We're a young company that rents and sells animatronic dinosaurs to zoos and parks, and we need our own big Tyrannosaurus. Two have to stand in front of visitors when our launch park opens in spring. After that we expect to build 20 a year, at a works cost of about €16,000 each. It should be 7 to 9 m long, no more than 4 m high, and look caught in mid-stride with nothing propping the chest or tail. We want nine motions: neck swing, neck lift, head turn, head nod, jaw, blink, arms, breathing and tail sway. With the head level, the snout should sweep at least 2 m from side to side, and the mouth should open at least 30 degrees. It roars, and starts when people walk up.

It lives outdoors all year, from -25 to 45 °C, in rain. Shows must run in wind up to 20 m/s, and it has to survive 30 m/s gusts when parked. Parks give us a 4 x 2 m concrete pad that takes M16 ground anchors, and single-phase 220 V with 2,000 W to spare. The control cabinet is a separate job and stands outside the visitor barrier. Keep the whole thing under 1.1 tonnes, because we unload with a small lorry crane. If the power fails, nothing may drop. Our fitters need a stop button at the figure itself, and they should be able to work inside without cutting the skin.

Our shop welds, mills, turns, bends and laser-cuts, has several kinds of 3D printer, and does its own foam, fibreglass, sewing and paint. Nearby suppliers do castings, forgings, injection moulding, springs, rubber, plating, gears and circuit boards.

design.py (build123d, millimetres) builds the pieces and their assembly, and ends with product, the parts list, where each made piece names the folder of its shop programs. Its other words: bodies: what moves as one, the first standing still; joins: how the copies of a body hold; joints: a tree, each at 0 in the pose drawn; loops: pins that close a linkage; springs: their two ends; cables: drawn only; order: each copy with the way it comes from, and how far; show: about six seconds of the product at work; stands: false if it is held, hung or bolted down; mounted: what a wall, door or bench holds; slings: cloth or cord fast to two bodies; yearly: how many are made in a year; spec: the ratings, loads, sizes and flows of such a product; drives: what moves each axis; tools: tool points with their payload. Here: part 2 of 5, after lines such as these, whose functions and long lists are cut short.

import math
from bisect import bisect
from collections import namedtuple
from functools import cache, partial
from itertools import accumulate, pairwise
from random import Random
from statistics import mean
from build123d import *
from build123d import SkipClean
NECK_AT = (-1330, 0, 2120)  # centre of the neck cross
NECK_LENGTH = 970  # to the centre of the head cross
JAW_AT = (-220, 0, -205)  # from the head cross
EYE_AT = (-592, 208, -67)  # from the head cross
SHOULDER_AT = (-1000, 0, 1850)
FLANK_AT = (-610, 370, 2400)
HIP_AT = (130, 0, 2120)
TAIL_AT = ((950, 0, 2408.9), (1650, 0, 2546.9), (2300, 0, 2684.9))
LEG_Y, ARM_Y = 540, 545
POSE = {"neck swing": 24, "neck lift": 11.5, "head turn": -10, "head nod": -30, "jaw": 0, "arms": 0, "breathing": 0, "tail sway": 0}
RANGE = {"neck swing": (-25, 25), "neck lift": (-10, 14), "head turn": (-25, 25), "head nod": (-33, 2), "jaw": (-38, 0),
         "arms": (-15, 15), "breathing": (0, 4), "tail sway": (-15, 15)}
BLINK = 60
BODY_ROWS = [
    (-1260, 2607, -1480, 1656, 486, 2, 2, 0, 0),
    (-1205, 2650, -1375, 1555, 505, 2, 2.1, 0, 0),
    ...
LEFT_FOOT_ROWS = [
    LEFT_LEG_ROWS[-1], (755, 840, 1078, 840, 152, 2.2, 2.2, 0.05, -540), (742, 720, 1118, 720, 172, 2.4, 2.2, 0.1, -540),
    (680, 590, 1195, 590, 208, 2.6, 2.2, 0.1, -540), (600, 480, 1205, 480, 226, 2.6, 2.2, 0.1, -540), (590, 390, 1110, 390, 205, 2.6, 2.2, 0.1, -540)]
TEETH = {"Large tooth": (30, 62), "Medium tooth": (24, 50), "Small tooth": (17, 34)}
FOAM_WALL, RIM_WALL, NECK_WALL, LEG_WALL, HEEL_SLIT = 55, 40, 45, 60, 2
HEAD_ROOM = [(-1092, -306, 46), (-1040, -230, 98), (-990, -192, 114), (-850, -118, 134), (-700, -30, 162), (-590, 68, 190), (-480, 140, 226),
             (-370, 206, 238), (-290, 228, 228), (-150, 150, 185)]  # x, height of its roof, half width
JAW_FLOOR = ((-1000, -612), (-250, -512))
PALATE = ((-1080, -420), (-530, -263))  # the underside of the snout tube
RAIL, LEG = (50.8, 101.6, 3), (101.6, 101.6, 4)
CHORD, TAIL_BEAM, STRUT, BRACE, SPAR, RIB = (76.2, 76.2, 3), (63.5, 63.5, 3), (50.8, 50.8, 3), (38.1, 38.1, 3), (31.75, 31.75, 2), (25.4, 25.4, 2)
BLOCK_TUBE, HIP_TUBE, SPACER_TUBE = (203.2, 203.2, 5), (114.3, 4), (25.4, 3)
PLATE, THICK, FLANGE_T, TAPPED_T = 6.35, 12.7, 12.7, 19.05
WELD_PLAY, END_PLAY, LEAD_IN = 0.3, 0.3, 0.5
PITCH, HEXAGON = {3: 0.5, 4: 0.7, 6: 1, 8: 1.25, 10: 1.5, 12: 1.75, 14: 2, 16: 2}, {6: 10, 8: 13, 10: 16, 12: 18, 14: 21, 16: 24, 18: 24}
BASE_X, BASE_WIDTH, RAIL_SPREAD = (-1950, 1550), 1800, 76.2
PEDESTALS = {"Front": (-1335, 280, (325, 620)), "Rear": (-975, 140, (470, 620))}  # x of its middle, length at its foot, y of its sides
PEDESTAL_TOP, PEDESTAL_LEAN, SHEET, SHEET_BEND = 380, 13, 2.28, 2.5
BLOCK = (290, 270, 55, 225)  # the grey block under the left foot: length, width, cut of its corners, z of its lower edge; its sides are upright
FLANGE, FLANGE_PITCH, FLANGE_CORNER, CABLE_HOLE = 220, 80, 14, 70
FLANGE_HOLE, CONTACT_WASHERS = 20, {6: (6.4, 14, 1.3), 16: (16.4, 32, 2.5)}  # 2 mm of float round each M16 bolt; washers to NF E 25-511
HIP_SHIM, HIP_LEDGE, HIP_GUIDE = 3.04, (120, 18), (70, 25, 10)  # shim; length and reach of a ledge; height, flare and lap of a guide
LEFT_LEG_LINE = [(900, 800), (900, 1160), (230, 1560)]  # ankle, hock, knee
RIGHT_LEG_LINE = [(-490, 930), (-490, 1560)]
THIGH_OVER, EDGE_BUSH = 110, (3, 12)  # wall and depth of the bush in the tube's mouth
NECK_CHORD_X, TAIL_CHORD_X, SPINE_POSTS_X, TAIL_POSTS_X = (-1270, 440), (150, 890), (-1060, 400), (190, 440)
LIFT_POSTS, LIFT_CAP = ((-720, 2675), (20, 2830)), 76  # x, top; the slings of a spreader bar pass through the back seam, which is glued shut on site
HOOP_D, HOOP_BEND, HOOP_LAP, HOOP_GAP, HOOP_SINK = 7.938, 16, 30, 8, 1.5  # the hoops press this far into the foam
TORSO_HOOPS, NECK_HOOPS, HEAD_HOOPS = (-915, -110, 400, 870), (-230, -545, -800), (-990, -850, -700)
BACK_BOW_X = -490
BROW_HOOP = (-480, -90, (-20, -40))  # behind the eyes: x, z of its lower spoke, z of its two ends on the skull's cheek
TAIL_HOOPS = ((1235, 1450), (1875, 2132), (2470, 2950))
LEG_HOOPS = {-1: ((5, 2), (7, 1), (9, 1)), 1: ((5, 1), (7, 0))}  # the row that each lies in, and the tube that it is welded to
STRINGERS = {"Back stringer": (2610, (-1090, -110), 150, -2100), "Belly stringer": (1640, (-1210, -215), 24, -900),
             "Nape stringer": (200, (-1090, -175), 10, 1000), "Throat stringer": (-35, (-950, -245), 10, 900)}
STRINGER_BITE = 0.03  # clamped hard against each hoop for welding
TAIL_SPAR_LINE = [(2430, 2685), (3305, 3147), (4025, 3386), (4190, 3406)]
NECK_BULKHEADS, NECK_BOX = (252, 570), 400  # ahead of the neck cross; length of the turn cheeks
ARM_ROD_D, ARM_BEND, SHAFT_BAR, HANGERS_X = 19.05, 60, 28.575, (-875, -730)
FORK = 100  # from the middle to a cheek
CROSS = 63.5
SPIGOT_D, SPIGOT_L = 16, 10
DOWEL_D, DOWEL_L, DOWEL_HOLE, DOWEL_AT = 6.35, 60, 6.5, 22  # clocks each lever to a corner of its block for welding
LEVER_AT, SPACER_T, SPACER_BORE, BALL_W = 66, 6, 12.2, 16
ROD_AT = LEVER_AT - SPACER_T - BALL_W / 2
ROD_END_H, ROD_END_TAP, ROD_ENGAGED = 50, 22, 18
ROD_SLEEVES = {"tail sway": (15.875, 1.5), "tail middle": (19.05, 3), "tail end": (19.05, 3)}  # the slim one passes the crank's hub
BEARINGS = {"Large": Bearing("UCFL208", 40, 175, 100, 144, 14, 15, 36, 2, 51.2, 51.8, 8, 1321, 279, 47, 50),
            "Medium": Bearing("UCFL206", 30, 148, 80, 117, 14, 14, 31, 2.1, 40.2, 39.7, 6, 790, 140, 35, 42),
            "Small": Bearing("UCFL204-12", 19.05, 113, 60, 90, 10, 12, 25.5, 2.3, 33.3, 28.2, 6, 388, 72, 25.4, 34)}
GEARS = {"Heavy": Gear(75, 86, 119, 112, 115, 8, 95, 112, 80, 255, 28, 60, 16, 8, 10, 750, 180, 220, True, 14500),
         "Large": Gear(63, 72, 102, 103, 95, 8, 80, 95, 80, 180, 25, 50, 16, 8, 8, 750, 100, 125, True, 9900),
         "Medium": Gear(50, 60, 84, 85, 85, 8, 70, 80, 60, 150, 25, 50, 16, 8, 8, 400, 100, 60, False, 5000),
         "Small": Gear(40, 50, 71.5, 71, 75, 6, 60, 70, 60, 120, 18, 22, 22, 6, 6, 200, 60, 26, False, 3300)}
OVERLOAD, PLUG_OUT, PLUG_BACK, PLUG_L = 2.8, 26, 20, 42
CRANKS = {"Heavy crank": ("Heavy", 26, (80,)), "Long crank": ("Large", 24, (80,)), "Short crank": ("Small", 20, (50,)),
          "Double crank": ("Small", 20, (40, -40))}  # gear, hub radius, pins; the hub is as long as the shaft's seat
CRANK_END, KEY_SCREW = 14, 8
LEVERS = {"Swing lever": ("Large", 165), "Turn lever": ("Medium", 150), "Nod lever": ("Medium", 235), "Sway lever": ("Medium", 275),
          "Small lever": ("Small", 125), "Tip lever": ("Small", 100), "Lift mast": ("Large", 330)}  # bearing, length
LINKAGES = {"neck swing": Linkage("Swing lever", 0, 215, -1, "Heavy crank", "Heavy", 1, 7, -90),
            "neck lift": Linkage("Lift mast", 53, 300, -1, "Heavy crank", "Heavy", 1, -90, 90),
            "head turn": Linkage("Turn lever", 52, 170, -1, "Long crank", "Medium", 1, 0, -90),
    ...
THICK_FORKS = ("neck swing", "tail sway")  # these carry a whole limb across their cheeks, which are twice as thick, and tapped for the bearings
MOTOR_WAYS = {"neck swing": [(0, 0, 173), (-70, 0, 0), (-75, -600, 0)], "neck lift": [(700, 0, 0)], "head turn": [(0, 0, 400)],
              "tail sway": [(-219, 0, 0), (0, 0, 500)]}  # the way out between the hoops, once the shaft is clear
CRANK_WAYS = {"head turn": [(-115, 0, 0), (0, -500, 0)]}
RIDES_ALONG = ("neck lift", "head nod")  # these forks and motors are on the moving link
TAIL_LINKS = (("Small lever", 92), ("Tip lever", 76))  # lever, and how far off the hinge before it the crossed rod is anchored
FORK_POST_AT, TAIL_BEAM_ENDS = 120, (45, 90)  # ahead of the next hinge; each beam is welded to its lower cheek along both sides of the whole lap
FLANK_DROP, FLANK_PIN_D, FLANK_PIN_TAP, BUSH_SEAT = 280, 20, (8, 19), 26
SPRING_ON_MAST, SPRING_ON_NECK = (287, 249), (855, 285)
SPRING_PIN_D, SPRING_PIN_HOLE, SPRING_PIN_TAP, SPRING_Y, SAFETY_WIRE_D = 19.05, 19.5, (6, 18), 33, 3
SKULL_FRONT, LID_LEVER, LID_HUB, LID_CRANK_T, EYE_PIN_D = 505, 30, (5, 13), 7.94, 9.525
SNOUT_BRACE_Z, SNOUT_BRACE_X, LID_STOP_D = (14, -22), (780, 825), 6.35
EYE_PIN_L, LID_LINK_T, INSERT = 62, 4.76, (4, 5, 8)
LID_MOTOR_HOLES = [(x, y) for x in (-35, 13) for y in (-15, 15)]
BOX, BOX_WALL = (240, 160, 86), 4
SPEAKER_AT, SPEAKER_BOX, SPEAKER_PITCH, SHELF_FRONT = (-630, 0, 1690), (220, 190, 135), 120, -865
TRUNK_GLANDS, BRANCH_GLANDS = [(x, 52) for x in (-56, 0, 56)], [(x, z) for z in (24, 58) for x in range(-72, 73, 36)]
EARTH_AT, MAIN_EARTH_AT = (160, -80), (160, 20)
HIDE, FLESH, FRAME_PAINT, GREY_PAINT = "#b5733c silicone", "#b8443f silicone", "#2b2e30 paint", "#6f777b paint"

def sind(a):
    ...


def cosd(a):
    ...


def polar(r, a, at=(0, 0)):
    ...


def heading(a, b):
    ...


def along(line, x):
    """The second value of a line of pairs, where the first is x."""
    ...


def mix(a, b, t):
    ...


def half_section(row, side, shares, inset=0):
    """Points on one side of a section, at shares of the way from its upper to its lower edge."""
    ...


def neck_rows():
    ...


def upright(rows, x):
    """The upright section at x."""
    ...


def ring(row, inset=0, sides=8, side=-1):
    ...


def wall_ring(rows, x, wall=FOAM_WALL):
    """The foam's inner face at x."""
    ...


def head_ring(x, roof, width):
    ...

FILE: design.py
def tooth_places(rows, line, sizes, up):
    """Kind and place of each tooth on the left side: z runs to its tip and x to the throat."""
    run = [0, *accumulate(math.dist((*a, upright(rows, a[0])[3]), (*b, upright(rows, b[0])[3])) for a, b in pairwise(line))]
    for k, letter in enumerate(sizes):
        x, y = (along([(s, p[i]) for s, p in zip(run, line)], run[-1] * k / (len(sizes) - 1)) for i in (0, 1))
        gum = half_section(upright(rows, x), 1, [j / 400 if up > 0 else 1 - j / 400 for j in range(180)])
        z = next(p[2] for p in gum if p[1] >= y)
        slope = (upright(rows, x + 8)[2 - up] - upright(rows, x - 8)[2 - up]) / 16 * (k > 3)
        yield next(n for n in TEETH if n[0] == letter), (x, -y, z), (-0.7 * up * slope, -0.12 * (up < 0), up)


def tooth_planes(rows, teeth, up, sides=(1, -1)):
    for name, (x, y, z), (u, v, w) in tooth_places(rows, *teeth, up):
        for side in sides:
            yield name, Plane((x, side * y, z), x_dir=(up * w, 0, -up * u), z_dir=(u, side * v, w))


def toe_line(line):
    return [(-distance, z, r) for distance, z, r in line]


def tip_plane(line):
    """The end of a toe or finger: z runs on, and x is the way that its claw curls."""
    a = heading(line[-2], line[-1])
    return Plane((line[-1][0], 0, line[-1][1]), x_dir=(-sind(a), 0, cosd(a)), z_dir=(cosd(a), 0, sind(a))).location


# ---- Layout: where each copy stands, what it moves with, what holds it, and the order of assembly.
# It also draws up the cutting lists of tubes, plates and bent rods, whose sizes follow from the places.
Tube = namedtuple("Tube", "section length mitres holes", defaults=((0, 0), ()))  # holes: place, direction, diameter, depth, tapped
Plate = namedtuple("Plate", "thickness outline holes drilled material edge_holes window", defaults=((), (), "mild steel S235", (), ()))  # outline, window: circles that the edge runs round
Bent = namedtuple("Bent", "section path radius")
TUBES, PLATES, BENT, PIECES, PLACES = {}, {}, {}, {}, {}
BODIES, JOINS, JOINTS, LOOPS, DRIVES, HOOKED, SLINGS, ORDER, PLUGS = {"frame": []}, [], [], [], [], [], [], [], {}
X, Y, Z = Vector(1, 0, 0), Vector(0, 1, 0), Vector(0, 0, 1)
WORLD = Location()
ACROSS = Plane((0, 0, 0), x_dir=-X, z_dir=Y).location  # x forward, y up, z to the right
LENGTHWISE = Plane.YZ.location  # x to the right, y up, z to the tail
NECK = Pos(NECK_AT) * Rot(0, 0, POSE["neck swing"]) * Rot(0, POSE["neck lift"], 0)
HEAD = NECK * Pos(-NECK_LENGTH, 0, 0) * Rot(0, 0, POSE["head turn"]) * Rot(0, POSE["head nod"], 0)
FORKS = {"neck swing": Pos(NECK_AT), "neck lift": NECK * ACROSS, "head turn": NECK * Pos(-NECK_LENGTH, 0, 0), "head nod": HEAD * ACROSS,
         "jaw": HEAD * Pos(JAW_AT) * ACROSS, "arms": Pos(SHOULDER_AT) * ACROSS,
         **{name: Pos(at) * Rot(0, 0, 180) for name, at in zip(("tail sway", "tail middle", "tail tip"), TAIL_AT)}}
OUTSIDE = FORK + PLATE


def point(place, *at):
    return [round(v, 4) for v in (place * Pos(*at or (0, 0, 0))).position]


def way(place, direction=Z):
    return [round(v, 7) for v in (place * Pos(direction)).position - place.position]


def mover(place):
    """A function that carries the corners of scales to a place."""
    origin, rows = point(place), list(zip(*[way(place, direction) for direction in (X, Y, Z)]))
    return lambda p: tuple(at + u * p[0] + v * p[1] + w * p[2] for at, (u, v, w) in zip(origin, rows))


def made(name, material, finish):
    PIECES[name] = {"folder": name.lower().replace(" ", "_"), "material": material, "finish": finish}
    return name


def bought(name, what, **more):
    PIECES[name] = {"bought": what, **more}
    return name


def thread(d, start, end, male=False, pitch=None):
    return {"male": male, "d": d, "pitch": pitch or PITCH[d], "from": list(start), "to": list(end)}


def tapped_in(holes):
    return [thread(d, at, Vector(at) + Vector(to) * depth) for at, to, d, depth, tapped in holes if tapped]


def screw(d, length):
    return bought(f"Cap screw M{d}x{length}, {'thread lock' if d > 4 else 'nylon patch'}", f"ISO4762 M{d}x{length}")


def bolt(d, length, locked=False):
    return bought(f"Bolt M{d}x{length}" + ", thread lock" * locked, f"ISO4017 M{d}x{length}")


def lock_nut(d):
    return bought(f"Lock nut M{d}", f"ISO7040 M{d}")


def grub(d, length=6):
    return bought(f"Set screw M{d}x{length}", f"ISO4026 M{d}x{length}")


def contact_washer(d):
    """Its teeth bite through the paint, and carry the earth across the joint."""
    return bought(f"Contact washer M{d}", f"toothed contact washer M{d}, NF E 25-511, zinc flake", material="spring steel", finish="zinc steel", grams={6: 1.2, 16: 12}[d])


def put(name, body, place):
    PLACES.setdefault(name, []).append(place)
    BODIES.setdefault(body, []).append(f"{name}-{len(PLACES[name])}")
    return BODIES[body][-1]


def step(steps, copies, place=WORLD, direction=Z, travel=400, *further):
    """One step of assembly. Its way in is given from the place outward: a direction and travel, then any further moves."""
    coming = {"from": way(place, direction), "travel": travel}
    if further:
        coming = {"path": [way(place, move) for move in (direction * travel, *further)]}
    steps.append({"put": [copies] if isinstance(copies, str) else list(copies), **coming})
    return copies


def join(steps, copy, mates, how, *coming):
    JOINS.extend([copy, mate, how] for mate in mates)
    return step(steps, copy, *coming)


def weld(steps, copy, mates, *coming):
    return join(steps, copy, mates, "weld", *coming)  # MIG fillet welds


def group(name):
    ORDER.append({"group": name, "steps": []})
    return ORDER[-1]["steps"]


def hinge(name, on, moves, place, span=None):
    JOINTS.append({"name": name, "type": "hinge", "on": on, "moves": moves, "at": point(place), "axis": way(place), **({"range": span} if span else {})})


def axis(name, on, moves):
    hinge(name, on, moves, FORKS[name], [v - POSE[name] for v in RANGE[name]])


def tube(name, body, section, a, b, place=WORLD, across=Y, finish=FRAME_PAINT, material="mild steel S235", **more):
    """A sawn length from a to b, with its width along across."""
    TUBES[name] = Tube(section, round(math.dist(a, b), 2), **more)
    made(name, material, finish)
    if taps := tapped_in(TUBES[name].holes):
        PIECES[name]["threads"] = taps
    return put(name, body, place * Plane(a, x_dir=across, z_dir=Vector(b) - Vector(a)).location)


def plate(name, *sizes, finish=FRAME_PAINT, **more):
    sheet = PLATES[name] = Plate(*sizes, **more)
    made(name, sheet.material, finish)
    if taps := [thread(d, (x, y, 0), (x, y, sheet.thickness)) for x, y, d, kind in sheet.drilled if kind == "tap"] + tapped_in(sheet.edge_holes):
        PIECES[name]["threads"] = taps
    return name


def bent(name, *sizes, material="mild steel S235"):
    BENT[name] = Bent(*sizes)
    return made(name, material, FRAME_PAINT)


def oblong(x0, y0, x1, y1, r=6):
    return [(x0 + r, y0 + r, r), (x1 - r, y0 + r, r), (x1 - r, y1 - r, r), (x0 + r, y1 - r, r)]


def grid(x, y):
    return [(u * x / 2, v * y / 2) for u in (-1, 1) for v in (-1, 1)]


def face(fork, side, at=(0, 0), angle=0):
    """A place in a fork whose z points out through the cheek on that side."""
    return fork * Pos(*at) * Rot(0, 0, angle) * Rot(90 - 90 * side, 0, 0)


def nose(size):
    """A cheek's end: two ears for the bearing, and between them the slot through which the trunnion goes in."""
    b = BEARINGS[size]
    ear, slot = (b.length - b.pitch) / 2 + 2, b.seat / 2 + 2
    return [(0, b.pitch / 2, ear), (8 - b.width / 2, slot + 8, 8), (0, 0, -slot), (8 - b.width / 2, -slot - 8, 8), (0, -b.pitch / 2, ear)]


def bearing_holes(size, at=(0, 0), angle=0):
    b = BEARINGS[size]
    return [(*polar(b.pitch / 2, angle + a, at), b.bolt + 1) for a in (90, -90)]


def thick_cheek(name, size, outline, holes=(), drilled=()):
    return plate(name, THICK, outline, holes, [*[(x, y, d - 1, "tap") for x, y, d in bearing_holes(size)], *drilled], "structural steel S355")


def gear_holes(size, at, angle):
    g = GEARS[size]
    return [(*at, g.spigot + 0.4), *[(*polar(g.circle / 2, angle + a, at), g.bolt + 1) for a in range(45, 360, 90)]]


def lever_angle(name, value):
    return LINKAGES[name].angle + (-value if name in RIDES_ALONG else value)


def crank_centre(name):
    """Where the crank stands so that it swings equally far for both ends of the range."""
    link = LINKAGES[name]
    a, b = (lever_angle(name, v) for v in RANGE[name])
    lever, crank = LEVERS[link.lever][1], CRANKS[link.crank][2][0]
    reach = lever * cosd((b - a) / 2) - math.sqrt(crank ** 2 - (lever * sind((b - a) / 2)) ** 2)
    return tuple(round(v) for v in polar(link.rod, (a + b) / 2 + 90 * link.way, polar(reach, (a + b) / 2)))


def drive_holes(name, origin=(0, 0)):
    return gear_holes(LINKAGES[name].gear, [u + v for u, v in zip(origin, crank_centre(name))], LINKAGES[name].heading)


def lever_piece(name, dowel):
    """dowel: the angle of its dowel hole from the arm."""
    size, length = LEVERS[name]
    seat = BEARINGS[size].seat
    outline = [(0, 0, seat / 2 + 15), (length, 0, 16)]
    drilled = [(length, 0, 12, "tap"), (*polar(math.hypot(DOWEL_AT, DOWEL_AT), dowel), DOWEL_HOLE, "drill")]
    if name == "Lift mast":  # cranked round the upper cheek, and back over it for the springs; the pin's holes are drilled in line after welding
        knee = polar(150, -34)
        outline = [outline[0], (*knee, 36), (length - 4, 0, 32), (*SPRING_ON_MAST, 24), (length - 96, 76, -35), (knee[0] - 4, knee[1] + 68, -30)]
        drilled.append((*SPRING_ON_MAST, SPRING_PIN_HOLE, "line"))
    return plate(name, THICK, outline, [(0, 0, seat + WELD_PLAY)], drilled, "structural steel S355")


def trunnions(steps, block, body, fork, size, lever, angle, sides):
    """Two trunnions welded into a block, with a lever against the collar on the given sides, and its dowel."""
    pins = {s: put(made(f"{size} trunnion", "structural steel S355", FRAME_PAINT), body, face(fork, s) * Pos(0, 0, CROSS / 2)) for s in (1, -1)}
    for s, pin in pins.items():
        weld(steps, pin, [block], face(fork, s))
    lever_piece(lever, -abs(45 - angle))
    for s in sides:
        place = fork * Rot(0, 0, angle) * Pos(0, 0, s * (LEVER_AT + THICK / 2)) * Rot(180 * (angle < 45), 0, 0) * Pos(0, 0, -THICK / 2)
        arm = weld(steps, put(lever, body, place), [pins[s]], face(fork, s))
        ends = [(DOWEL_AT, DOWEL_AT, s * (LEVER_AT + THICK - depth)) for depth in (0, DOWEL_L)]
        weld(steps, tube("Lever dowel", body, (DOWEL_D,), *ends, fork, X), [block, arm], face(fork, s))


def driven_trunnions(steps, block, body, name, sides=None):
    link = LINKAGES[name]
    square_to_block = FORKS[name] * Rot(0, 0, lever_angle(name, POSE[name]) - link.angle)
    return trunnions(steps, block, body, square_to_block, LEVERS[link.lever][0], link.lever, link.angle, sides or [link.side])


def cross_block(steps, body, place):
    return step(steps, put(made("Hinge block", "mild steel S235", FRAME_PAINT), body, place))


def cheek(name, body, fork, side):
    return put(name, body, fork * Pos(0, 0, OUTSIDE - PLATES[name].thickness if side > 0 else -OUTSIDE))


def bearings(steps, fork, size, carrier, turner, angle=0, crossed=False, tapped=False):
    b, locking = BEARINGS[size], []
    unit = f"sealed two-bolt flange bearing {b.code}, bore {b.bore}, with grease nipple"
    housing = bought(f"{size} bearing housing", unit, material="cast iron", finish="green paint", grams=b.housing_g)
    inner = bought(f"{size} bearing inner ring", unit, material="bearing steel 100Cr6", finish="bright steel", grams=b.ring_g,
                   threads=[thread(b.grub, polar(b.bore / 2, 135) + (b.ring_to - 4.5,), polar(b.rim / 2, 135) + (b.ring_to - 4.5,))])
    short = tapped or size == "Medium"  # levers sweep over these bolts, whose tips stay 6 mm clear of them
    kind = bolt(b.bolt, 30 if tapped else 40 if size == "Large" else 35, locked=short)
    nut = bought(f"Nut M{b.bolt}", f"ISO4032 M{b.bolt}") if short else lock_nut(b.bolt)
    for side in (1, -1):
        seat = face(fork, side, angle=angle) * Pos(0, 0, OUTSIDE)
        step(steps, [put(housing, carrier, seat), put(inner, turner, seat)], seat, Z, 60)
        ears = {y: seat * Pos(0, y * b.pitch / 2) for y in (1, -1)}
        for y, ear in ears.items():
            coming = (X, 90, Y * (400 * y)) if crossed else (Y * y, 130)
            if not tapped:
                step(steps, put(nut, carrier, ear * Pos(0, 0, -PLATE) * Rot(180, 0, 0)), ear, *coming)
        for y, ear in ears.items():
            step(steps, put(kind, carrier, ear * Pos(0, 0, b.flange)), seat, Z, 50, *([Y * (300 * y)] if tapped else []))
        lock = seat * Rot(0, 0, 135) * Pos(b.bore / 2 + 6, 0, b.ring_to - 4.5) * Rot(0, 90, 0)
        step(locking, put(grub(b.grub), turner, lock), lock, Z, 10)
    steps += locking


def key_top(g):
    return g.shaft / 2 + {6: 2.5, 8: 3}[g.key]  # DIN 6885


def key_screw_holes(crank):
    """A long hub has a set screw over its key."""
    g, hub = GEARS[CRANKS[crank][0]], CRANKS[crank][1]
    return [((hub, 0, (g.arm - g.seat) / 2), (-1, 0, 0), KEY_SCREW, hub - g.shaft / 2 + 1, True)] * (g.seat > g.arm)


def gear_motor(steps, name, fork, carrier, size, side, at, angle, crank, crank_angle, *out):
    """A gear motor screwed to a cheek, its plug, and its keyed crank."""
    g, turner = GEARS[size], f"{name} crank"
    end = LEVER_AT + g.arm - g.seat
    unit = (f"servo worm gear motor NMRV0{g.centres}, {g.ratio}:1 reducer, {g.torque} N m, 220 V {g.watts} W, IP65, absolute encoder"
            + ", power-off brake 2.5 N m" * g.brake)
    case = bought(f"{size} gear motor", unit, material="aluminium A380", finish="#3d6ea5 paint", grams=g.grams - 400,
                  threads=[*[thread(g.bolt, (*polar(g.circle / 2, a), 0), (*polar(g.circle / 2, a), 14)) for a in range(45, 360, 90)],
                           thread(17, (plug_x(g), g.centres - g.servo / 2 - 4, g.thick / 2), (plug_x(g), g.centres - g.servo / 2 - 12, g.thick / 2), True, 1)])
    shaft = bought(f"{size} gear motor shaft", unit, material="steel C45", finish="bright steel", grams=400,
                   threads=[thread(g.end_screw, (0, 0, end - OUTSIDE + 0.5), (0, 0, end - OUTSIDE + 20))])
    seat, hub = face(fork, side, at, angle) * Pos(0, 0, OUTSIDE), face(fork, side, at, crank_angle)
    between_hoops = MOTOR_WAYS.get(name, ())
    pair = step(steps, [put(case, carrier, seat), put(shaft, turner, hub * Pos(0, 0, OUTSIDE))], seat, Z, round(OUTSIDE - end) + 3, *map(Vector, between_hoops))
    wall, length = (THICK, 25) if name in THICK_FORKS else (PLATE, 16)
    step(steps, [put(screw(g.bolt, length), carrier, seat * Pos(*polar(g.circle / 2, a), -wall) * Rot(180, 0, 0)) for a in range(45, 360, 90)], fork, Z * -side, 70, *out)
    plug = seat * Pos(plug_x(g), g.centres - g.servo / 2 - PLUG_OUT, g.thick / 2) * Rot(0, 180 * (name in RIDES_ALONG), 0)
    bought("Motor plug", "keyed M17 hybrid angle plug, IP67, 630 V 9 A", material="zinc", finish="nickel", grams=70, threads=[thread(17, (0, 14, 0), (0, 22, 0), pitch=1)])
    step(steps, put("Motor plug", carrier, plug), plug, -Y, 12)
    PLUGS[name] = [carrier, point(plug, PLUG_L, 0, 0), way(plug, -X)]
    made(crank, "steel C45", "zinc steel")
    PIECES[crank]["threads"] = [thread(12, (x, 0, 0), (x, 0, g.arm)) for x in CRANKS[crank][2]] + tapped_in(key_screw_holes(crank))
    step(steps, put(crank, turner, hub * Pos(0, 0, LEVER_AT)), fork, Z * -side, g.seat + 3, *map(Vector, CRANK_WAYS.get(name, ())))
    for (_, _, z), *_ in key_screw_holes(crank):
        step(steps, put(grub(KEY_SCREW, 8), turner, hub * Pos(key_top(g) + 8, 0, LEVER_AT + z) * Rot(0, 90, 0)), hub, X, 20)
    end_screw(steps, turner, hub * Pos(0, 0, end) * Rot(180, 0, 0), g.end_screw)
    hinge(turner, carrier, turner, fork * Pos(*at, side * OUTSIDE))
    return pair


def end_screw(steps, body, end, d):
    """A large washer and a screw in the end of a shaft or pin."""
    washer = bought(f"Crank washer M{d}", f"large or penny washer M{d}, {washer_d(d)} x 1.5, zinc steel", material="mild steel", finish="zinc steel", grams=7)
    step(steps, put(washer, body, end), end, Z, 25)
    step(steps, put(screw(d, 16), body, end * Pos(0, 0, 1.5)), end, Z, 25)


def plug_x(g):
    return g.input + g.servo_length - PLUG_BACK


def washer_d(d):
    return {6: 25, 8: 30, 10: 35}[d]


def tie_rod(steps, name, fork, side, ends, *out, under=0):
    """Two ball rod ends on a threaded rod, bolted over spacers to two bodies. ends: body and place in the fork.
    under: the thickness of the cheek that the first end hangs under."""
    (first, a), (second, b) = ends
    length, body, drop = round(math.dist(a, b), 2), f"{name} rod", max(under - PLATE, 0)
    unit = "ball rod end SI12T/K, M12 inside, PTFE lined"
    bought("Rod end", unit, material="zinc steel", finish="zinc steel", grams=81, threads=[thread(12, (ROD_END_H, 0, 0), (ROD_END_H - ROD_END_TAP, 0, 0))])
    bought("Rod end ball", unit, material="bearing steel", finish="chrome", grams=26)
    cut = round(length - 2 * (ROD_END_H - ROD_ENGAGED))
    balls = [face(fork, side, p, heading(p, q)) * Pos(0, 0, ROD_AT + z) for p, q, z in ((a, b, drop), (b, a, 0))]
    eyes = [ball * Rot(0, s * heading((0, 0), (length, drop)), 0) for ball, s in zip(balls, (1, -1))]
    bench = group(body)
    step(bench, put(bought(f"Threaded rod M12x{cut}", f"ROD M12x{cut}"), body, eyes[0] * Pos((length + cut) / 2, 0, 0) * Rot(0, 90, 0)))
    if name in ROD_SLEEVES:  # a captive sleeve keeps each of the tail's rods from buckling in a gust
        step(bench, tube(f"{name.capitalize()} rod sleeve", body, ROD_SLEEVES[name], (ROD_END_H + 6.3, 0, 0), (length - ROD_END_H - 6.3, 0, 0), eyes[0], Y, "zinc steel"), eyes[0], -X, 700)
    for eye, ball, owner in zip(eyes, balls, (first, second)):
        step(bench, put(bought("Jam nut", "ISO4035 M12"), body, eye * Pos(ROD_END_H, 0, 0) * Rot(0, 90, 30)), eye, -X, 40)
        step(bench, [put("Rod end", body, eye), put("Rod end ball", owner, ball)], eye, -X, 40)
    pins = [balls[0] * Rot(180, 0, 0) if under else balls[0], balls[1]]
    spacers = [put(made("Rod end spacer", "stainless steel 303", "stainless steel"), owner, pin * Pos(0, 0, BALL_W / 2)) for pin, owner in zip(pins, (first, second))]
    if under:  # threaded lengthwise between the spokes of the hoops
        step(steps, f"@{body}", eyes[0], X, 800)
        for spacer, ball in zip(spacers, balls):
            step(steps, spacer, ball, -X, 60)
    else:
        step(steps, spacers, fork, Z * -side, 12, *out)
        step(steps, f"@{body}", fork, Z * -side, 58 if name in MOTOR_WAYS else 12, *out)
    for pin, owner, wall in zip(pins, (first, second), (under, 0)):
        kind = screw(12, {0: 35, PLATE: 45, THICK: 50}[wall])
        step(steps, put(kind, owner, pin * Pos(0, 0, -BALL_W / 2) * Rot(180, 0, 0)), *((pin, -Z, 40 + wall) if wall else (fork, Z * -side, 58, *out)))
        if wall:
            step(steps, put(lock_nut(12), owner, pin * Pos(0, 0, BALL_W / 2 + SPACER_T + wall)), pin, Z, 25)
    hinge(body, first, body, balls[0])
    LOOPS.append({"between": [body, second], "at": point(balls[1]), "axis": way(balls[1])})


def rating(name, pair, size, leverage, speed):
    torque = GEARS[size].torque * leverage
    DRIVES.append({"joint": name, "by": pair, "rated": round(torque), "peak": round(torque * OVERLOAD), "speed": speed, "brake": GEARS[size].brake})


def drive(steps, name, carrier, turner, speed):
    """Gear motor, crank and rod of one axis."""
    link, fork, centre = LINKAGES[name], FORKS[name], crank_centre(name)
    lever, crank = LEVERS[link.lever][1], CRANKS[link.crank][2][0]
    tip = polar(lever, lever_angle(name, POSE[name]))
    span, out = math.dist(centre, tip), Vector(polar(320, link.out))
    angle = heading(centre, tip) + link.way * math.degrees(math.acos((crank ** 2 + span ** 2 - link.rod ** 2) / (2 * crank * span)))
    pair = gear_motor(steps, name, fork, carrier, link.gear, link.side, centre, link.heading, link.crank, angle, out)
    tie_rod(steps, name, fork, link.side, [(f"{name} crank", polar(crank, angle, centre)), (turner, tip)], out)
    rating(name, pair, link.gear, lever / crank, speed)


def hoops(steps, name, body, place, corners, ends, mates):
    """Two half hoops that lie in the foam's corners. Their spokes lap the frame's sides; ends: its width and the spoke's end height, above and below."""
    x, line = corners[0][0], [p[1:] for p in corners]
    ends = [(-(width + HOOP_D) / 2, round(z)) for width, z in ends]
    normals = [heading(a, b) + 90 for a, b in pairwise(line)]
    line = [polar((HOOP_D / 2 - HOOP_SINK) / cosd((b - a) / 2), (a + b) / 2, p) for p, a, b in zip(line, normals[:1] + normals, normals + normals[-1:])]
    kept = [k for k, p in enumerate(line) if p[0] < ends[0 if 2 * k < len(line) else -1][0] - 2 * HOOP_BEND]
    spoke = lambda end, part: [end, (end[0], round(along([(-y, z) for y, z in part], -end[0])))]
    path = spoke(ends[0], line[:kept[0] + 1]) + [(round(y), round(z)) for y, z in line[kept[0]:kept[-1] + 1]]
    if ends[1:]:
        path += spoke(ends[1], line[:kept[-1] - 1:-1])[::-1]
    bent(name, (HOOP_D,), [(0, y, z - ends[0][1]) for y, z in path], HOOP_BEND)
    sides = [place * Pos(x, 0, ends[0][1]) * Rot(0, 0, turn) for turn in (0, 180)]
    return [weld(steps, put(name, body, p), m, p, -Y, 600) if m else None for p, m in zip(sides, mates)]


def stringers(steps, name, body, place, pairs):
    """A rod along each side, welded inside the hoops."""
    z, front, inward, onward = STRINGERS[name]
    path = [(*front, 0)]
    for line in sorted([point(place.inverse() * PLACES[hoop][0], *p) for p in BENT[hoop].path] for hoop in (pair[0].rpartition("-")[0] for pair in pairs)):
        a, b = min(((a, b) for a, b in pairwise(line) if (a[2] - z) * (b[2] - z) < 0), key=lambda ends: ends[0][1] + ends[1][1])
        y = mix(a, b, (z - a[2]) / (b[2] - a[2]))[1] + (HOOP_D - STRINGER_BITE) * math.dist(a, b) / abs(b[2] - a[2])
        path += [(a[0] + s * HOOP_LAP / 2, round(y, 2), 0) for s in (-1, 1)]
    bent(name, (HOOP_D,), path, HOOP_BEND)
    for k in (0, 1):
        rod = place * Pos(0, 0, z) * Rot(180 * k, 0, 0)
        weld(steps, put(name, body, rod), [pair[k] for pair in pairs], rod, Y, inward, X * onward)


def flange(tapped):
    spots = [(x * FLANGE_PITCH, y * FLANGE_PITCH) for x in (-1, 0, 1) for y in (-1, 1)]
    return plate("Tapped flange" if tapped else "Bolted flange", TAPPED_T if tapped else FLANGE_T, oblong(*[v * FLANGE / 2 for v in (-1, -1, 1, 1)], FLANGE_CORNER),
                 [(0, 0, CABLE_HOLE)], [(*p, 16, "tap") if tapped else (*p, FLANGE_HOLE, "drill") for p in spots], finish=GREY_PAINT)


def flange_bolts(steps, place, length):
    seats = [place * Pos(x, y, FLANGE_T) for x, y, *_ in PLATES["Bolted flange"].drilled]
    step(steps, [put(contact_washer(16), "frame", seat) for seat in seats], place, Z, 60)
    step(steps, [put(bolt(16, length, locked=True), "frame", seat * Pos(0, 0, CONTACT_WASHERS[16][2])) for seat in seats], place, Z, 60)


def hide(name, body, place=WORLD, finish=HIDE):
    """Soft foam, skinned with silicone on stretch cloth."""
    return put(made(name, "foam", finish), body, place)


def tray():
    return plate("Box tray", PLATE, oblong(-145, -95, 175, 85), [(0, 0, 90)], [*[(*p, 4, "tap") for p in BOX_FEET], (*EARTH_AT, 6, "tap"), (*MAIN_EARTH_AT, 6, "tap")])


BOX_FEET, BOX_CORNERS = grid(BOX[0] + 20, 110), grid(BOX[0] - 16, BOX[1] - 16)
BASE_BOX = Pos(1330, -LEG_Y, RAIL[1] + PLATE) * Rot(0, 0, 90)
UPPER_CHORD_Z, LOWER_CHORD_Z = (NECK_AT[2] + s * (OUTSIDE + CHORD[1] / 2) for s in (1, -1))
TAIL_CHORD_Z = TAIL_AT[0][2] + OUTSIDE + CHORD[1] / 2
BODY_BOX = Pos(-300, -CHORD[0] / 2 - PLATE, 2190) * Rot(90, 0, 0)

BREATH = Pos(FLANK_AT[0] - LEVER_AT - THICK / 2, 0, FLANK_AT[2] - FLANK_DROP) * LENGTHWISE
SENSOR = Pos(BASE_X[0] - RAIL[0], -250, RAIL[1] + 30) * Rot(0, 0, 180) * LENGTHWISE
SPEAKER = Pos(SPEAKER_AT) * Rot(180, 0, 0)
EYES = HEAD * Pos(-SKULL_FRONT - PLATE, 0, EYE_AT[2]) * Rot(0, 0, 180) * LENGTHWISE  # x to the left, y up, z to the snout
LID_DROP = LID_LEVER * cosd(BLINK / 2)
LID_STOP = polar(10, 180 - BLINK / 2, polar(-LID_LEVER, 90 - BLINK / 2, (0, -LID_DROP)))  # just past open; the encoder takes its zero against it
SOLE_Z = {-1: LEFT_FOOT_ROWS[-1][1] - FLANGE_T, 1: RAIL[1] + TAPPED_T}  # underside of each foot flange
SKIRT_HEIGHT, POST_AT = SOLE_Z[-1] - TAPPED_T - BLOCK[3], Pos(RIGHT_LEG_LINE[0][0], LEG_Y)
LEG_LINES, SIDES = {-1: LEFT_LEG_LINE, 1: RIGHT_LEG_LINE}, {-1: "Left", 1: "Right"}


def hip_face(side):
    """Where leg and hip flanges meet: z points outward, x along the thigh."""
    slope = heading(LEG_LINES[side][-1], HIP_AT[::2])
    return Plane((HIP_AT[0], side * (LEG_Y - LEG[0] / 2 - FLANGE_T), HIP_AT[2]), x_dir=(cosd(slope), 0, sind(slope)), z_dir=Y * side).location


def block_outline():
    length, width, cut, _ = BLOCK
    half = [(length / 2, width / 2 - cut), (length / 2 - cut, width / 2), (cut - length / 2, width / 2), (-length / 2, width / 2 - cut)]
    return half + [(-x, -y) for x, y in half]


def pedestal_side(name, low, high):
    """A pedestal's outline from the side, between two heights."""
    x, length, _ = PEDESTALS[name]
    half = lambda z: round(length / 2 + (z - RAIL[1]) * sind(PEDESTAL_LEAN) / cosd(PEDESTAL_LEAN), 2)
    return [(x - half(low), low), (x + half(low), low), (x + half(high), high), (x - half(high), high)]


def lay_pedestal(steps, name, under):
    """A sheet steel box that narrows to its open foot. under: the tube that each side stands on."""
    x, length, (near, far) = PEDESTALS[name]
    outline = pedestal_side(name, RAIL[1], PEDESTAL_TOP - SHEET)
    square = lambda u, v: [(0, 0, 0), (u, 0, 0), (u, v, 0), (0, v, 0)]
    side = plate(f"{name} pedestal side", SHEET, [(u - x, z - RAIL[1], 0) for u, z in outline])
    end = plate(f"{name} pedestal end", SHEET, square(far - near - 2 * SHEET, math.floor(math.dist(*outline[1:3]) - 1)))
    lid = plate(f"{name} pedestal lid", SHEET, square(outline[2][0] - outline[3][0], far - near))
    sides = [weld(steps, put(side, "frame", Pos(x, y, RAIL[1]) * Rot(90, 0, 0)), [mate]) for y, mate in zip((near + SHEET, far), under)]
    for s, y in ((-1, near + SHEET), (1, far - SHEET)):
        wall = Plane((x + s * length / 2, y, RAIL[1]), x_dir=Y * -s, z_dir=(-s * cosd(PEDESTAL_LEAN), 0, sind(PEDESTAL_LEAN)))
        weld(steps, put(end, "frame", wall.location), sides)
    weld(steps, put(lid, "frame", Pos(outline[3][0], near, PEDESTAL_TOP - SHEET)), sides)


def lay_base():
    steps, (x0, x1), z = group("base"), BASE_X, RAIL[1] / 2
    vent = lambda at: [((0, -z, at), (0, 1, 0), 8, 8, False)]
    ends = [tube("Base end member", "frame", RAIL, (x, BASE_WIDTH / 2, z), (x, -BASE_WIDTH / 2, z), across=X, holes=vent(100)) for x in (x0 - RAIL[0] / 2, x1 + RAIL[0] / 2)]
    ys = [s * LEG_Y + d * RAIL_SPREAD for s in (-1, 1) for d in (-1, 1)]
    step(steps, ends[0])
    rails = [weld(steps, tube("Base rail", "frame", RAIL, (x0, y, z), (x1, y, z), holes=vent(100)), ends) for y in ys]
    step(steps, ends[1])
    inner = ys[2] - RAIL[0] / 2
    ties = [weld(steps, tube("Base cross member", "frame", RAIL, (x, inner, z), (x, -inner, z), across=X, holes=vent(100)), rails[1:3])
            for x in (PEDESTALS["Front"][0], RIGHT_LEG_LINE[0][0], HIP_AT[0], LEFT_LEG_LINE[0][0])]
    plate("Base end cap", SHEET, oblong(-RAIL[0] / 2, -z, RAIL[0] / 2, z))
    for end, place in zip(ends, PLACES["Base end member"]):
        for at, out in ((-SHEET, -Z), (BASE_WIDTH, Z)):
            weld(steps, put("Base end cap", "frame", place * Pos(0, 0, at)), [end], place, out)
    plate("Anchor lug", THICK, [(-45, 0, 0), (45, 0, 0), (25, 70, 20), (-25, 70, 20)], drilled=[(0, 55, 18, "drill")])  # for M16 ground anchors
    for side, rail in ((-1, rails[0]), (1, rails[3])):
        for x in (RIGHT_LEG_LINE[0][0] - 250, LEFT_LEG_LINE[0][0] - 350):
            weld(steps, put("Anchor lug", "frame", Pos(x, side * (ys[3] + RAIL[0] / 2)) * Rot(0, 0, 90 - 90 * side)), [rail])
        for end, x, turn in zip(ends, BASE_X, (-90, 90)):
            weld(steps, put("Anchor lug", "frame", Pos(x, side * (BASE_WIDTH / 2 - 60)) * Rot(0, 0, turn)), [end])
    x, top = LEFT_LEG_LINE[0][0], SOLE_Z[-1] - TAPPED_T
    ways = [((u, -BLOCK_TUBE[1] / 2, PLATE + v), (0, 1, 0), 25, 16, False) for u, v in TRUNK_GLANDS]
    block = weld(steps, tube("Foot block", "frame", BLOCK_TUBE, (x, -LEG_Y, RAIL[1]), (x, -LEG_Y, top), holes=ways), rails[:2])
    plate("Block top", *PLATES[flange(True)]._replace(outline=[(*p, 0) for p in block_outline()]), finish=GREY_PAINT)
    lid = weld(steps, put("Block top", "frame", Pos(x, -LEG_Y, top)), [block])
    for skirt in (Pos(x, -LEG_Y, BLOCK[3]) * Rot(0, 0, turn) for turn in (0, 180)):
        weld(steps, put(made("Block skirt", "mild steel S235", GREY_PAINT), "frame", skirt), [lid], skirt, Y)
    weld(steps, put(flange(True), "frame", Pos(RIGHT_LEG_LINE[0][0], LEG_Y, RAIL[1])), rails[2:])
    lay_pedestal(steps, "Front", (ties[0], rails[3]))
    lay_pedestal(steps, "Rear", rails[2:])
    weld(steps, put(tray(), "frame", BASE_BOX * Pos(0, 0, -PLATE)), rails[:2])
    weld(steps, put(plate("Sensor bracket", PLATE, [(-25, -80, 0), (25, -80, 0), (0, 0, 25)], [(0, 0, 18.5)]), "frame", SENSOR), ends[:1])


def lay_leg(side):
    """One weldment from the foot flange to the hip flange. Gives its hoops."""
    name, y, hip = SIDES[side], side * LEG_Y, hip_face(side)
    (x, _), *line = LEG_LINES[side]
    steps = group(f"{name} leg")
    parts = [step(steps, put(flange(False), "frame", Pos(x, y, SOLE_Z[side])))]
    line = [(x, SOLE_Z[side] + FLANGE_T), *line, polar(THIGH_OVER, heading(line[-1], HIP_AT[::2]), HIP_AT[::2])]
    slopes = [heading(a, b) for a, b in pairwise(line)]
    kinks = [0, *[(b - a) / 2 for a, b in pairwise(slopes)], 0]
    for k, (part, (a, b)) in enumerate(zip(("foot post", "shin tube", "thigh tube")[::1 if side < 0 else 2], pairwise(line))):
        piece = tube(f"{name} {part}", "frame", LEG, (a[0], y, a[1]), (b[0], y, b[1]), finish=FRAME_PAINT if k else "#4a3028 paint", mitres=(kinks[k], -kinks[k + 1]))
        parts.append(weld(steps, piece, parts[-1:], WORLD, Y))
    top = weld(steps, put(flange(False), "frame", hip), parts[-1:], hip, -Z)
    # The body slides down between the guides, and lands with its flanges on the ledges, which line up the bolt holes. The ledges are welded on the leg's side only.
    (length, reach), (height, flare, lap) = HIP_LEDGE, HIP_GUIDE
    plate("Hip ledge", THICK, oblong(-length / 2, -HIP_SHIM - reach, length / 2, FLANGE_T, 2))
    for edge in (e for e in (-X, Y, -Y) if way(hip, e)[2] < 0):
        weld(steps, put("Hip ledge", "frame", hip * Plane(edge * FLANGE / 2, x_dir=Z.cross(edge), z_dir=edge).location), [top], hip, -Z)
    plate("Hip guide", THICK, [(0, 0, 0), (FLANGE_T, 0, 0), (FLANGE_T, -lap, 0), (flare + 5, 5 - lap, 5), (flare + 5, height - 5, 5)])
    corner = max((point(hip, u, v, 0) for u, v, _ in PLATES["Bolted flange"].outline), key=lambda p: p[2])
    weld(steps, put("Hip guide", "frame", Plane(Vector(corner) + Z * FLANGE_CORNER, x_dir=Y * side, z_dir=X * side).location), [top])
    pairs = []
    for letter, (row, k) in zip("ABC", LEG_HOOPS[side]):
        xa, za, xb, zb, *shape, _ = LEGS[side][0][row]
        rear = Plane((xb, y, zb), x_dir=(za - zb, 0, xb - xa), z_dir=(xa - xb, 0, za - zb)).location
        middle = along(sorted(point(rear.inverse(), u, y, v)[::2] for u, v in line[k:k + 2]), 0)
        corners = ring((0, math.hypot(xa - xb, za - zb), 0, 0, *shape, 0), LEG_WALL, 6)
        mates = [[parts[k + 1]] * (s == side or letter != "A") for s in SIDES]  # the thigh lies against the belly, and has only an outer half
        pairs.append(hoops(steps, f"{name} leg hoop {letter}", "frame", rear, corners, [(LEG[0], middle + s * HOOP_GAP / 2) for s in (1, -1)], mates))
    return pairs


def lay_spine():
    """The torso's truss. Gives its hoops."""
    steps, half = group("spine"), CHORD[1] / 2
    post = lambda x, z, on: weld(steps, tube("Spine post", "frame", CHORD, (x, 0, z + half), (x, 0, z + half + 2 * OUTSIDE), holes=[((half, 0, 20), (-1, 0, 0), 6, 8, False)]), [on])
    lower = step(steps, tube("Lower chord", "frame", CHORD, (NECK_CHORD_X[0], 0, LOWER_CHORD_Z), (NECK_CHORD_X[1], 0, LOWER_CHORD_Z)))
    fork, motor = FORKS["neck swing"], crank_centre("neck swing")
    thick_cheek("Lower swing cheek", "Large", [*nose("Large"), (205, -40, 10), (205, 40, 10)])
    thick_cheek("Upper swing cheek", "Large", [*nose("Large"), (15, -125, -15), (*motor, 72), (205, -60, 10), (205, 40, 10)], drive_holes("neck swing"))
    plate("Chord cap", PLATE, oblong(-half, -half, half, half))
    cap = lambda z, *mates: weld(steps, put("Chord cap", "frame", Pos(NECK_CHORD_X[0] - PLATE, 0, z) * LENGTHWISE), mates, WORLD, -X)
    cap(LOWER_CHORD_Z, lower, weld(steps, cheek("Lower swing cheek", "frame", fork, -1), [lower]))
    posts = [post(x, LOWER_CHORD_Z, lower) for x in SPINE_POSTS_X]
    wing = [(62, -OUTSIDE + 4, 4), (96, 85, -30), (FLANK_AT[1], FLANK_DROP, 24), (half + 24, 195, 10), (half + 8, OUTSIDE + 6, -6)]
    plate("Breathing bulkhead", PLATE, wing + [(-x, y, r) for x, y, r in reversed(wing)], gear_holes("Small", (0, 0), 180),
          [(s * FLANK_AT[1], FLANK_DROP, SPIGOT_D, "drill") for s in (1, -1)])
    bulkhead = weld(steps, cheek("Breathing bulkhead", "frame", BREATH, 1), [lower])
    made("Flank pin", "structural steel S355", FRAME_PAINT)
    PIECES["Flank pin"]["threads"] = [thread(FLANK_PIN_TAP[0], (0, 0, FORK - LEVER_AT + END_PLAY), (0, 0, FORK - LEVER_AT - 16))]
    for s in (1, -1):
        weld(steps, put("Flank pin", "frame", BREATH * Pos(s * FLANK_AT[1], FLANK_DROP, FORK) * Rot(180, 0, 0)), [bulkhead], BREATH, -Z)
    reach = LEG_Y - LEG[0] / 2 - FLANGE_T - HIP_SHIM - TAPPED_T
    beam = tube("Hip beam", "frame", HIP_TUBE, (HIP_AT[0], -reach, HIP_AT[2]), (HIP_AT[0], reach, HIP_AT[2]), across=X)
    upper = weld(steps, tube("Upper chord", "frame", CHORD, (NECK_CHORD_X[0], 0, UPPER_CHORD_Z), (TAIL_CHORD_X[1], 0, UPPER_CHORD_Z)), posts + [bulkhead])
    cap(UPPER_CHORD_Z, upper, weld(steps, cheek("Upper swing cheek", "frame", fork, 1), [upper], WORLD, -X))
    waist = [(170, -150, 15), (230, 0, -110), (170, 150, 15)]
    plate("Pelvis gusset", PLATE, waist + [(-x, -y, r) for x, y, r in waist], [(0, 0, HIP_TUBE[0] + WELD_PLAY)])
    gussets = [weld(steps, put("Pelvis gusset", "frame", face(Pos(HIP_AT) * ACROSS, s) * Pos(0, 0, half)), [lower, upper], WORLD, Y * s) for s in (1, -1)]
    weld(steps, beam, gussets, WORLD, Y, 1000)
    for s in (1, -1):
        weld(steps, put(flange(True), "frame", hip_face(s) * Pos(0, 0, -HIP_SHIM - TAPPED_T)), [beam], hip_face(s))
    weld(steps, put(tray(), "frame", BODY_BOX * Pos(0, 0, -PLATE)), [upper], BODY_BOX)
    fork, motor, anchor = FORKS["tail sway"], crank_centre("tail sway"), (0, -TAIL_LINKS[0][1])
    thick_cheek("Lower sway cheek", "Medium", [*nose("Medium"), (170, -38, 10), (170, 38, 10)])
    thick_cheek("Upper sway cheek", "Medium", [*nose("Medium")[:4], (*anchor, 18), (190, -135, -80), (*motor, 72), (430, 38, 10)],
                drive_holes("tail sway"), [(*anchor, 12.2, "drill")])
    weld(steps, cheek("Lower sway cheek", "frame", fork, -1), [upper])
    top = weld(steps, tube("Tail chord", "frame", CHORD, *[(x, 0, TAIL_CHORD_Z) for x in TAIL_CHORD_X]), [post(x, UPPER_CHORD_Z, upper) for x in TAIL_POSTS_X])
    weld(steps, cheek("Upper sway cheek", "frame", fork, 1), [top], WORLD, X, 600)
    plate("Lifting cap", THICK, oblong(*[v * LIFT_CAP / 2 for v in (-1, -1, 1, 1)]))  # 4 mm fillet all round the post, 6 mm all round the eye
    plate("Lifting eye", THICK, [(-30, 0, 0), (30, 0, 0), (0, 45, 36)], [(0, 45, 34)])
    weep = [((STRUT[0] / 2, 0, 15), (-1, 0, 0), 6, 8, False)]
    for name, (x, z) in zip(("Front lifting post", "Rear lifting post"), LIFT_POSTS):
        mast = weld(steps, tube(name, "frame", STRUT, (x, 0, UPPER_CHORD_Z + half), (x, 0, z), holes=weep), [upper])
        pad = weld(steps, put("Lifting cap", "frame", Pos(x, 0, z)), [mast])
        weld(steps, put("Lifting eye", "frame", Pos(x, -THICK / 2, z + THICK) * ACROSS), [pad])
    z, fork = LOWER_CHORD_Z - half - BRACE[1] / 2, FORKS["arms"]
    hangers = [weld(steps, tube("Shoulder hanger", "frame", BRACE, (x, -FORK, z), (x, FORK, z), across=X), [lower], WORLD, -Z, 700) for x in HANGERS_X]
    floor = SPEAKER_AT[2] - SHOULDER_AT[2]
    plate("Shoulder cheek", PLATE, [*[(-x, -y, r) for x, y, r in nose("Small")], (-70, 80, 10), (-290, 80, 10), (-290, floor - 5, 10), (-110, floor - 5, 10), (-12, -108, -25)],
          [*bearing_holes("Small"), *drive_holes("arms"), *[(SHOULDER_AT[0] - x, z - SHOULDER_AT[2], 12) for x in HANGERS_X]])
    cheeks = [weld(steps, cheek("Shoulder cheek", "frame", fork, s), hangers, fork, X, 600) for s in (1, -1)]
    front = SHELF_FRONT - SPEAKER_AT[0]
    plate("Speaker shelf", PLATE, oblong(front, -FORK, SPEAKER_PITCH / 2 + 15, FORK), [(front + 80, 0, 120), (0, 0, 110)], [(*p, 6.6, "drill") for p in grid(SPEAKER_PITCH, SPEAKER_PITCH)])
    weld(steps, put("Speaker shelf", "frame", SPEAKER * Pos(0, 0, -PLATE)), cheeks, SPEAKER)
    above, below = (lambda z: (CHORD[0], z - HOOP_LAP)), (lambda z: (CHORD[0], z + HOOP_LAP))
    laps = [([above(UPPER_CHORD_Z), (2 * OUTSIDE, SHOULDER_AT[2] - 90)], [[upper, c] for c in cheeks[::-1]]),
            ([above(UPPER_CHORD_Z), below(LOWER_CHORD_Z)], [[upper, lower]] * 2),
            ([above(TAIL_CHORD_Z), below(LOWER_CHORD_Z)], [[top, lower]] * 2),
            ([above(TAIL_CHORD_Z), below(UPPER_CHORD_Z)], [[top, upper]] * 2)]
    pairs = [hoops(steps, f"Torso hoop {letter}", "frame", WORLD, wall_ring(BODY_ROWS, x), *lap) for letter, x, lap in zip("ABCD", TORSO_HOOPS, laps)]
    bow = wall_ring(BODY_ROWS, BACK_BOW_X)
    back = hoops(steps, "Back half hoop", "frame", WORLD, bow[:3], [above(UPPER_CHORD_Z)], [[upper]] * 2)
    belly = hoops(steps, "Belly half hoop", "frame", Rot(0, 180, 0), [(-x, y, -z) for x, y, z in bow[:-4:-1]], [above(-LOWER_CHORD_Z)], [[lower]] * 2)
    stringers(steps, "Back stringer", "frame", WORLD, pairs)
    stringers(steps, "Belly stringer", "frame", WORLD, [*pairs[:2], belly])
    return [*pairs, back, belly]


def lay_neck():
    """Both crosses and the neck's frame. Gives its hoops."""
    steps = group("neck cross")
    block = cross_block(steps, "neck cross", Pos(NECK_AT) * Rot(0, 0, POSE["neck swing"]))
    driven_trunnions(steps, block, "neck cross", "neck swing")
    driven_trunnions(steps, block, "neck cross", "neck lift", (1, -1))
    steps = group("head cross")
    block = cross_block(steps, "head cross", FORKS["head turn"] * Rot(0, 0, POSE["head turn"]))
    driven_trunnions(steps, block, "head cross", "head turn")
    driven_trunnions(steps, block, "head cross", "head nod")
    steps, front = group("neck"), FORKS["head turn"]
    outline = [*nose("Medium"), (*crank_centre("head turn"), 56), (NECK_BOX - 4, 4 - FORK, 4), (NECK_BOX - 4, FORK - 4, 4), (310, 90, 10), (250, 95, -20)]
    plate("Turn cheek", PLATE, outline, [*bearing_holes("Medium"), *drive_holes("head turn")])
    plate("Neck cheek", PLATE, [*nose("Large"), (120, -190, -100), (NECK_BULKHEADS[0], -100, 12), (660, -104, 12), (720, 160, -45), (*SPRING_ON_NECK, 28), (590, 190, 60), (75, 130, -62)],
          [*bearing_holes("Large"), *drive_holes("neck lift"), (618, 0, 64), (590, 165, 90), (295, 0, 70)], [(*SPRING_ON_NECK, SPRING_PIN_HOLE, "line")])
    z, notch = -OUTSIDE - STRUT[1] / 2, (STRUT[0] + WELD_PLAY) / 2
    wing = [(notch - 3, -OUTSIDE - 3, -3), (notch + 4, z - 20, 4), (notch + 20, z - 20, 4), (FORK - 4, -OUTSIDE, 4), (FORK - 4, OUTSIDE - 4, 4)]
    plate("Neck bulkhead", PLATE, wing + [(-x, y, r) for x, y, r in reversed(wing)], [(0, 5, 140)])  # two box the cheeks in, and the beam ties them sideways
    floor = step(steps, cheek("Turn cheek", "neck", front, -1))
    beam = weld(steps, tube("Neck beam", "neck", STRUT, (52, 0, z), (NECK_LENGTH - NECK_BULKHEADS[0] + 15, 0, z), front), [floor], front, -Z)
    webs = [weld(steps, put("Neck bulkhead", "neck", NECK * Pos(-at, 0, 0) * LENGTHWISE), mates, NECK) for at, mates in zip(NECK_BULKHEADS, ([beam], [beam, floor]))]
    sides = [weld(steps, cheek("Neck cheek", "neck", FORKS["neck lift"], s), [floor, *webs], NECK, Y * s) for s in (-1, 1)]
    weld(steps, cheek("Turn cheek", "neck", front, 1), [*sides, webs[1]], NECK)
    laps = [[(2 * OUTSIDE, z) for z in ends] for ends in ((60, -60), (130, -60), (250,))]
    *rings, bow = (wall_ring(neck_rows(), x, NECK_WALL) for x in NECK_HOOPS)
    rings.append([*bow[:5], mix(*bow[4:6], 0.35)])  # the front hoop is open below, so that the throat's foam gives way to the jaw
    pairs = [hoops(steps, f"Neck hoop {letter}", "neck", NECK, corners, lap, [[c] for c in sides]) for letter, corners, lap in zip("ABC", rings, laps)]
    for name in ("Nape stringer", "Throat stringer"):
        stringers(steps, name, "neck", NECK, pairs)
    return pairs


MAST_PIN = FORKS["neck lift"] * Rot(0, 0, lever_angle("neck lift", POSE["neck lift"])) * Pos(*SPRING_ON_MAST)
CHEEK_PIN = FORKS["neck lift"] * Pos(*SPRING_ON_NECK)
PALATE_PLANE = Plane((PALATE[1][0], 0, PALATE[1][1]), x_dir=(PALATE[1][0] - PALATE[0][0], 0, PALATE[1][1] - PALATE[0][1]),
                     z_dir=(PALATE[0][1] - PALATE[1][1], 0, PALATE[1][0] - PALATE[0][0])).location


def lay_skull():
    """The frames of skull and jaw. Gives the skull's hoops, its snout tube and the jaw's tubes."""
    steps, fork, jaw = group("skull"), FORKS["head nod"], (-JAW_AT[0], JAW_AT[2])
    lobe = [(jaw[0] - y, jaw[1] + x, r) for x, y, r in nose("Small")]
    outline = [*nose("Medium"), (30, -110, -35), *lobe[:4], (SKULL_FRONT, -150, 0), (SKULL_FRONT, 10, 0)]
    holes = [*bearing_holes("Medium"), *bearing_holes("Small", jaw, 90), (165, -55, 130)]
    wing = [(22, -190, 8), (OUTSIDE, -85, 8), (135, -45, -20), (EYE_AT[1], 0, 17), (OUTSIDE, 78, 8)]
    plate("Eye bulkhead", PLATE, wing + [(-x, y, r) for x, y, r in reversed(wing)], [(0, -LID_DROP, 14), (62, 20, 54), (-62, 20, 54)],
          [*[(s * EYE_AT[1], 0, 9.6, "drill") for s in (1, -1)], (*LID_STOP, 6.5, "drill"), *[(y, x - LID_DROP, 4.5, "drill") for x, y in LID_MOTOR_HOLES]])
    bulkhead, sides = step(steps, put("Eye bulkhead", "head", EYES * Pos(0, 0, -PLATE))), []
    for s, motor in ((-1, drive_holes("head nod")), (1, drive_holes("jaw", jaw) + [(430, -65, 90)])):
        sides.append(weld(steps, cheek(plate(f"{SIDES[s]} skull cheek", PLATE, outline, holes + motor), "head", fork, s), [bulkhead], HEAD, X))
        weld(steps, tube("Eye pin", "head", (EYE_PIN_D,), *[(s * EYE_AT[1], 0, z) for z in (-PLATE - 4, EYE_PIN_L)], EYES, X, "stainless steel", "stainless steel 304"),
             [bulkhead], EYES)  # welded with 309L wire
    weld(steps, tube("Eyelid stop", "head", (LID_STOP_D,), *[(*LID_STOP, z) for z in (-PLATE, LID_HUB[1] - 1)], EYES, X), [bulkhead], EYES)
    slope = heading(*PALATE)
    lift = BRACE[1] / 2 / cosd(slope)
    snout = tube("Snout tube", "head", BRACE, *[(x, 0, along(PALATE, x) + lift) for x in (PALATE[0][0] + 25, -SKULL_FRONT - PLATE)], HEAD, mitres=(0, slope))
    weld(steps, snout, [bulkhead], HEAD, -X)
    corners = [*[(SKULL_FRONT + PLATE, z, 0) for z in SNOUT_BRACE_Z], *[(x, along(PALATE, -x) + 2 * lift, 0) for x in SNOUT_BRACE_X]]
    weld(steps, put(plate("Snout brace", PLATE, corners), "head", fork * Pos(0, 0, -PLATE / 2)), [bulkhead, snout], HEAD)
    pairs = [hoops(steps, f"Skull hoop {letter}", "head", HEAD, head_ring(*next(r for r in HEAD_ROOM if r[0] == x))[:-1],
                   [(BRACE[0], along(PALATE, x) + 4)], [[snout]] * 2) for letter, x in zip("ABC", HEAD_HOOPS)]
    brow, spoke, ends = BROW_HOOP  # this hoop carries the back of the head, and keeps the brows off the eyelids
    crown, ridge, temple, lip, _ = head_ring(*next(r for r in HEAD_ROOM if r[0] == brow))
    top, foot = (mix(temple, p, (z - temple[2]) / (p[2] - temple[2])) for p, z in ((ridge, crown[2]), (lip, spoke)))
    corners = [top, temple, foot, (brow, 0, spoke)]
    pairs.append(hoops(steps, "Skull hoop D", "head", HEAD, corners, [(2 * OUTSIDE, z) for z in ends], [[c] for c in sides]))
    steps, slope = group("jaw frame"), heading(*JAW_FLOOR)
    block = cross_block(steps, "jaw", HEAD * Pos(JAW_AT))
    driven_trunnions(steps, block, "jaw", "jaw")
    over = lambda x, height: (x, along(JAW_FLOOR, x) + height / cosd(slope))
    corners = [(JAW_AT[0] + 28, JAW_AT[2] - CROSS / 2), over(-400, SPAR[1]), over(-490, SPAR[1]), (JAW_AT[0] - 28, JAW_AT[2] - CROSS / 2)]
    plate("Jaw keel", THICK, [(-x, z, 0) for x, z in corners])
    keel = weld(steps, put("Jaw keel", "jaw", fork * Pos(0, 0, -THICK / 2)), [block], HEAD, -Z)
    floor = HEAD * Pos(-380, 0, along(JAW_FLOOR, -380)) * Rot(0, -slope, 0)
    spar = weld(steps, tube("Jaw spar", "jaw", SPAR, (-590, 0, SPAR[1] / 2), (0, 0, SPAR[1] / 2), floor), [keel], HEAD, -Z)
    cross = weld(steps, tube("Jaw cross tube", "jaw", SPAR, *[(SPAR[0] / 2, y, SPAR[1] / 2) for y in (-180, 180)], floor, X), [spar], floor, X)
    side = [(0, 160), (-120, 160), (-300, 120), (-590 - HOOP_D / 2, 48)]
    bent("Jaw hoop", (HOOP_D,), [(x, y, 0) for x, y in side] + [(x, -y, 0) for x, y in reversed(side)], HOOP_BEND)
    weld(steps, put("Jaw hoop", "jaw", floor * Pos(0, 0, SPAR[1] / 2)), [cross, spar], floor, -Z)
    return pairs, snout, [spar, cross]


def tail_link(k):
    """Angle of the lever on tail hinge k + 1, square to the crossed rod that swings it."""
    lever, anchor = TAIL_LINKS[k]
    to_anchor = (TAIL_AT[k + 1][0] - TAIL_AT[k][0], -anchor)
    return round(heading((0, 0), to_anchor) + math.degrees(math.acos(LEVERS[lever][1] / math.hypot(*to_anchor))))


def lay_tail():
    """The three tail frames. Gives the hoops of each."""
    names, carried = ("tail sway", "tail middle", "tail tip"), []
    anchor = (0, -TAIL_LINKS[1][1])
    plate("Tail cheek", PLATE, [*nose("Small")[:4], (*anchor, 17), (FORK_POST_AT + 30, -32, 8), (FORK_POST_AT + 30, 32, 8)], bearing_holes("Small"), [(*anchor, 12.2, "drill")])
    for k, (body, (x, _, z)) in enumerate(zip(TAIL_BODIES, TAIL_AT)):
        steps = group(body)
        block = cross_block(steps, body, FORKS[names[k]])
        if k == 0:
            driven_trunnions(steps, block, body, "tail sway")
        else:
            trunnions(steps, block, body, FORKS[names[k]], "Small", TAIL_LINKS[k - 1][0], tail_link(k - 1), [-1])
        if k < 2:
            (end, _, level), fork = TAIL_AT[k + 1], FORKS[names[k + 1]]
            z = level - OUTSIDE - TAIL_BEAM[1] / 2
            beam = weld(steps, tube(f"{body.capitalize()} beam", body, TAIL_BEAM, (x + CROSS / 2, 0, z), (end - TAIL_BEAM_ENDS[k], 0, z)), [block], WORLD, X)
            lower = weld(steps, cheek("Tail cheek", body, fork, -1), [beam])
            vent = [((STRUT[0] / 2, 0, 15), (-1, 0, 0), 6, 8, False)]
            post = weld(steps, tube("Fork post", body, STRUT, (FORK_POST_AT, 0, -FORK), (FORK_POST_AT, 0, FORK), fork, holes=vent), [lower])
            weld(steps, cheek("Tail cheek", body, fork, 1), [post])
            laps = lambda at: [(TAIL_BEAM[0], z + s * HOOP_GAP / 2) for s in (1, -1)]
        else:
            line = [(x + CROSS / 2, z), (TAIL_SPAR_LINE[0][0], z), *TAIL_SPAR_LINE[1:]]
            beam = weld(steps, put(bent("Tail spar", SPAR, [(u - x, 0, v - z) for u, v in line], 130), body, Pos(x, 0, z)), [block], WORLD, X)
            laps = lambda at: [(SPAR[0], along(line, at) + s * HOOP_GAP / 2) for s in (1, -1)]
        carried.append([hoops(steps, f"{body.capitalize()} hoop {letter}", body, WORLD, wall_ring(BODY_ROWS, at), laps(at), [[beam]] * 2)
                        for letter, at in zip("ABC", TAIL_HOOPS[k])])
    return carried


TAIL_BODIES = ("tail root", "tail middle", "tail end")


def fit_tail(steps):
    forks = [FORKS[n] for n in ("tail sway", "tail middle", "tail tip")]
    axis("tail sway", "frame", "tail root")
    for k, (carrier, body) in enumerate(pairwise(("frame", *TAIL_BODIES))):
        step(steps, f"@{body}", WORLD, X)
        bearings(steps, forks[k], "Small" if k else "Medium", carrier, body, tapped=k == 0)
    drive(steps, "tail sway", "frame", "tail root", 20)
    for k, (lever, anchor) in enumerate(TAIL_LINKS):
        hinge(f"{TAIL_BODIES[k + 1]} bend", TAIL_BODIES[k], TAIL_BODIES[k + 1], forks[k + 1])
        ends = [(("frame", *TAIL_BODIES)[k], (TAIL_AT[k + 1][0] - TAIL_AT[k][0], -anchor)), (TAIL_BODIES[k + 1], polar(LEVERS[lever][1], tail_link(k)))]
        tie_rod(steps, TAIL_BODIES[k + 1], forks[k + 1], -1, ends, under=PLATE if k else THICK)


def spring_pin(steps, name, body, place, reach):
    """A pin through two plates and the hooks between them, with a washer and screw at each end."""
    (d, depth), half = SPRING_PIN_TAP, reach + END_PLAY
    taps = [((0, 0, round(half + s * half, 2)), (0, 0, -s), d, depth, True) for s in (1, -1)]
    step(steps, tube(name, body, (SPRING_PIN_D,), (0, 0, -half), (0, 0, half), place, X, "zinc steel", "alloy steel 42CrMo4", holes=taps), place, Z, 2 * half + 5)
    for end in (face(place, s) * Pos(0, 0, half) for s in (1, -1)):
        end_screw(steps, body, end, d)
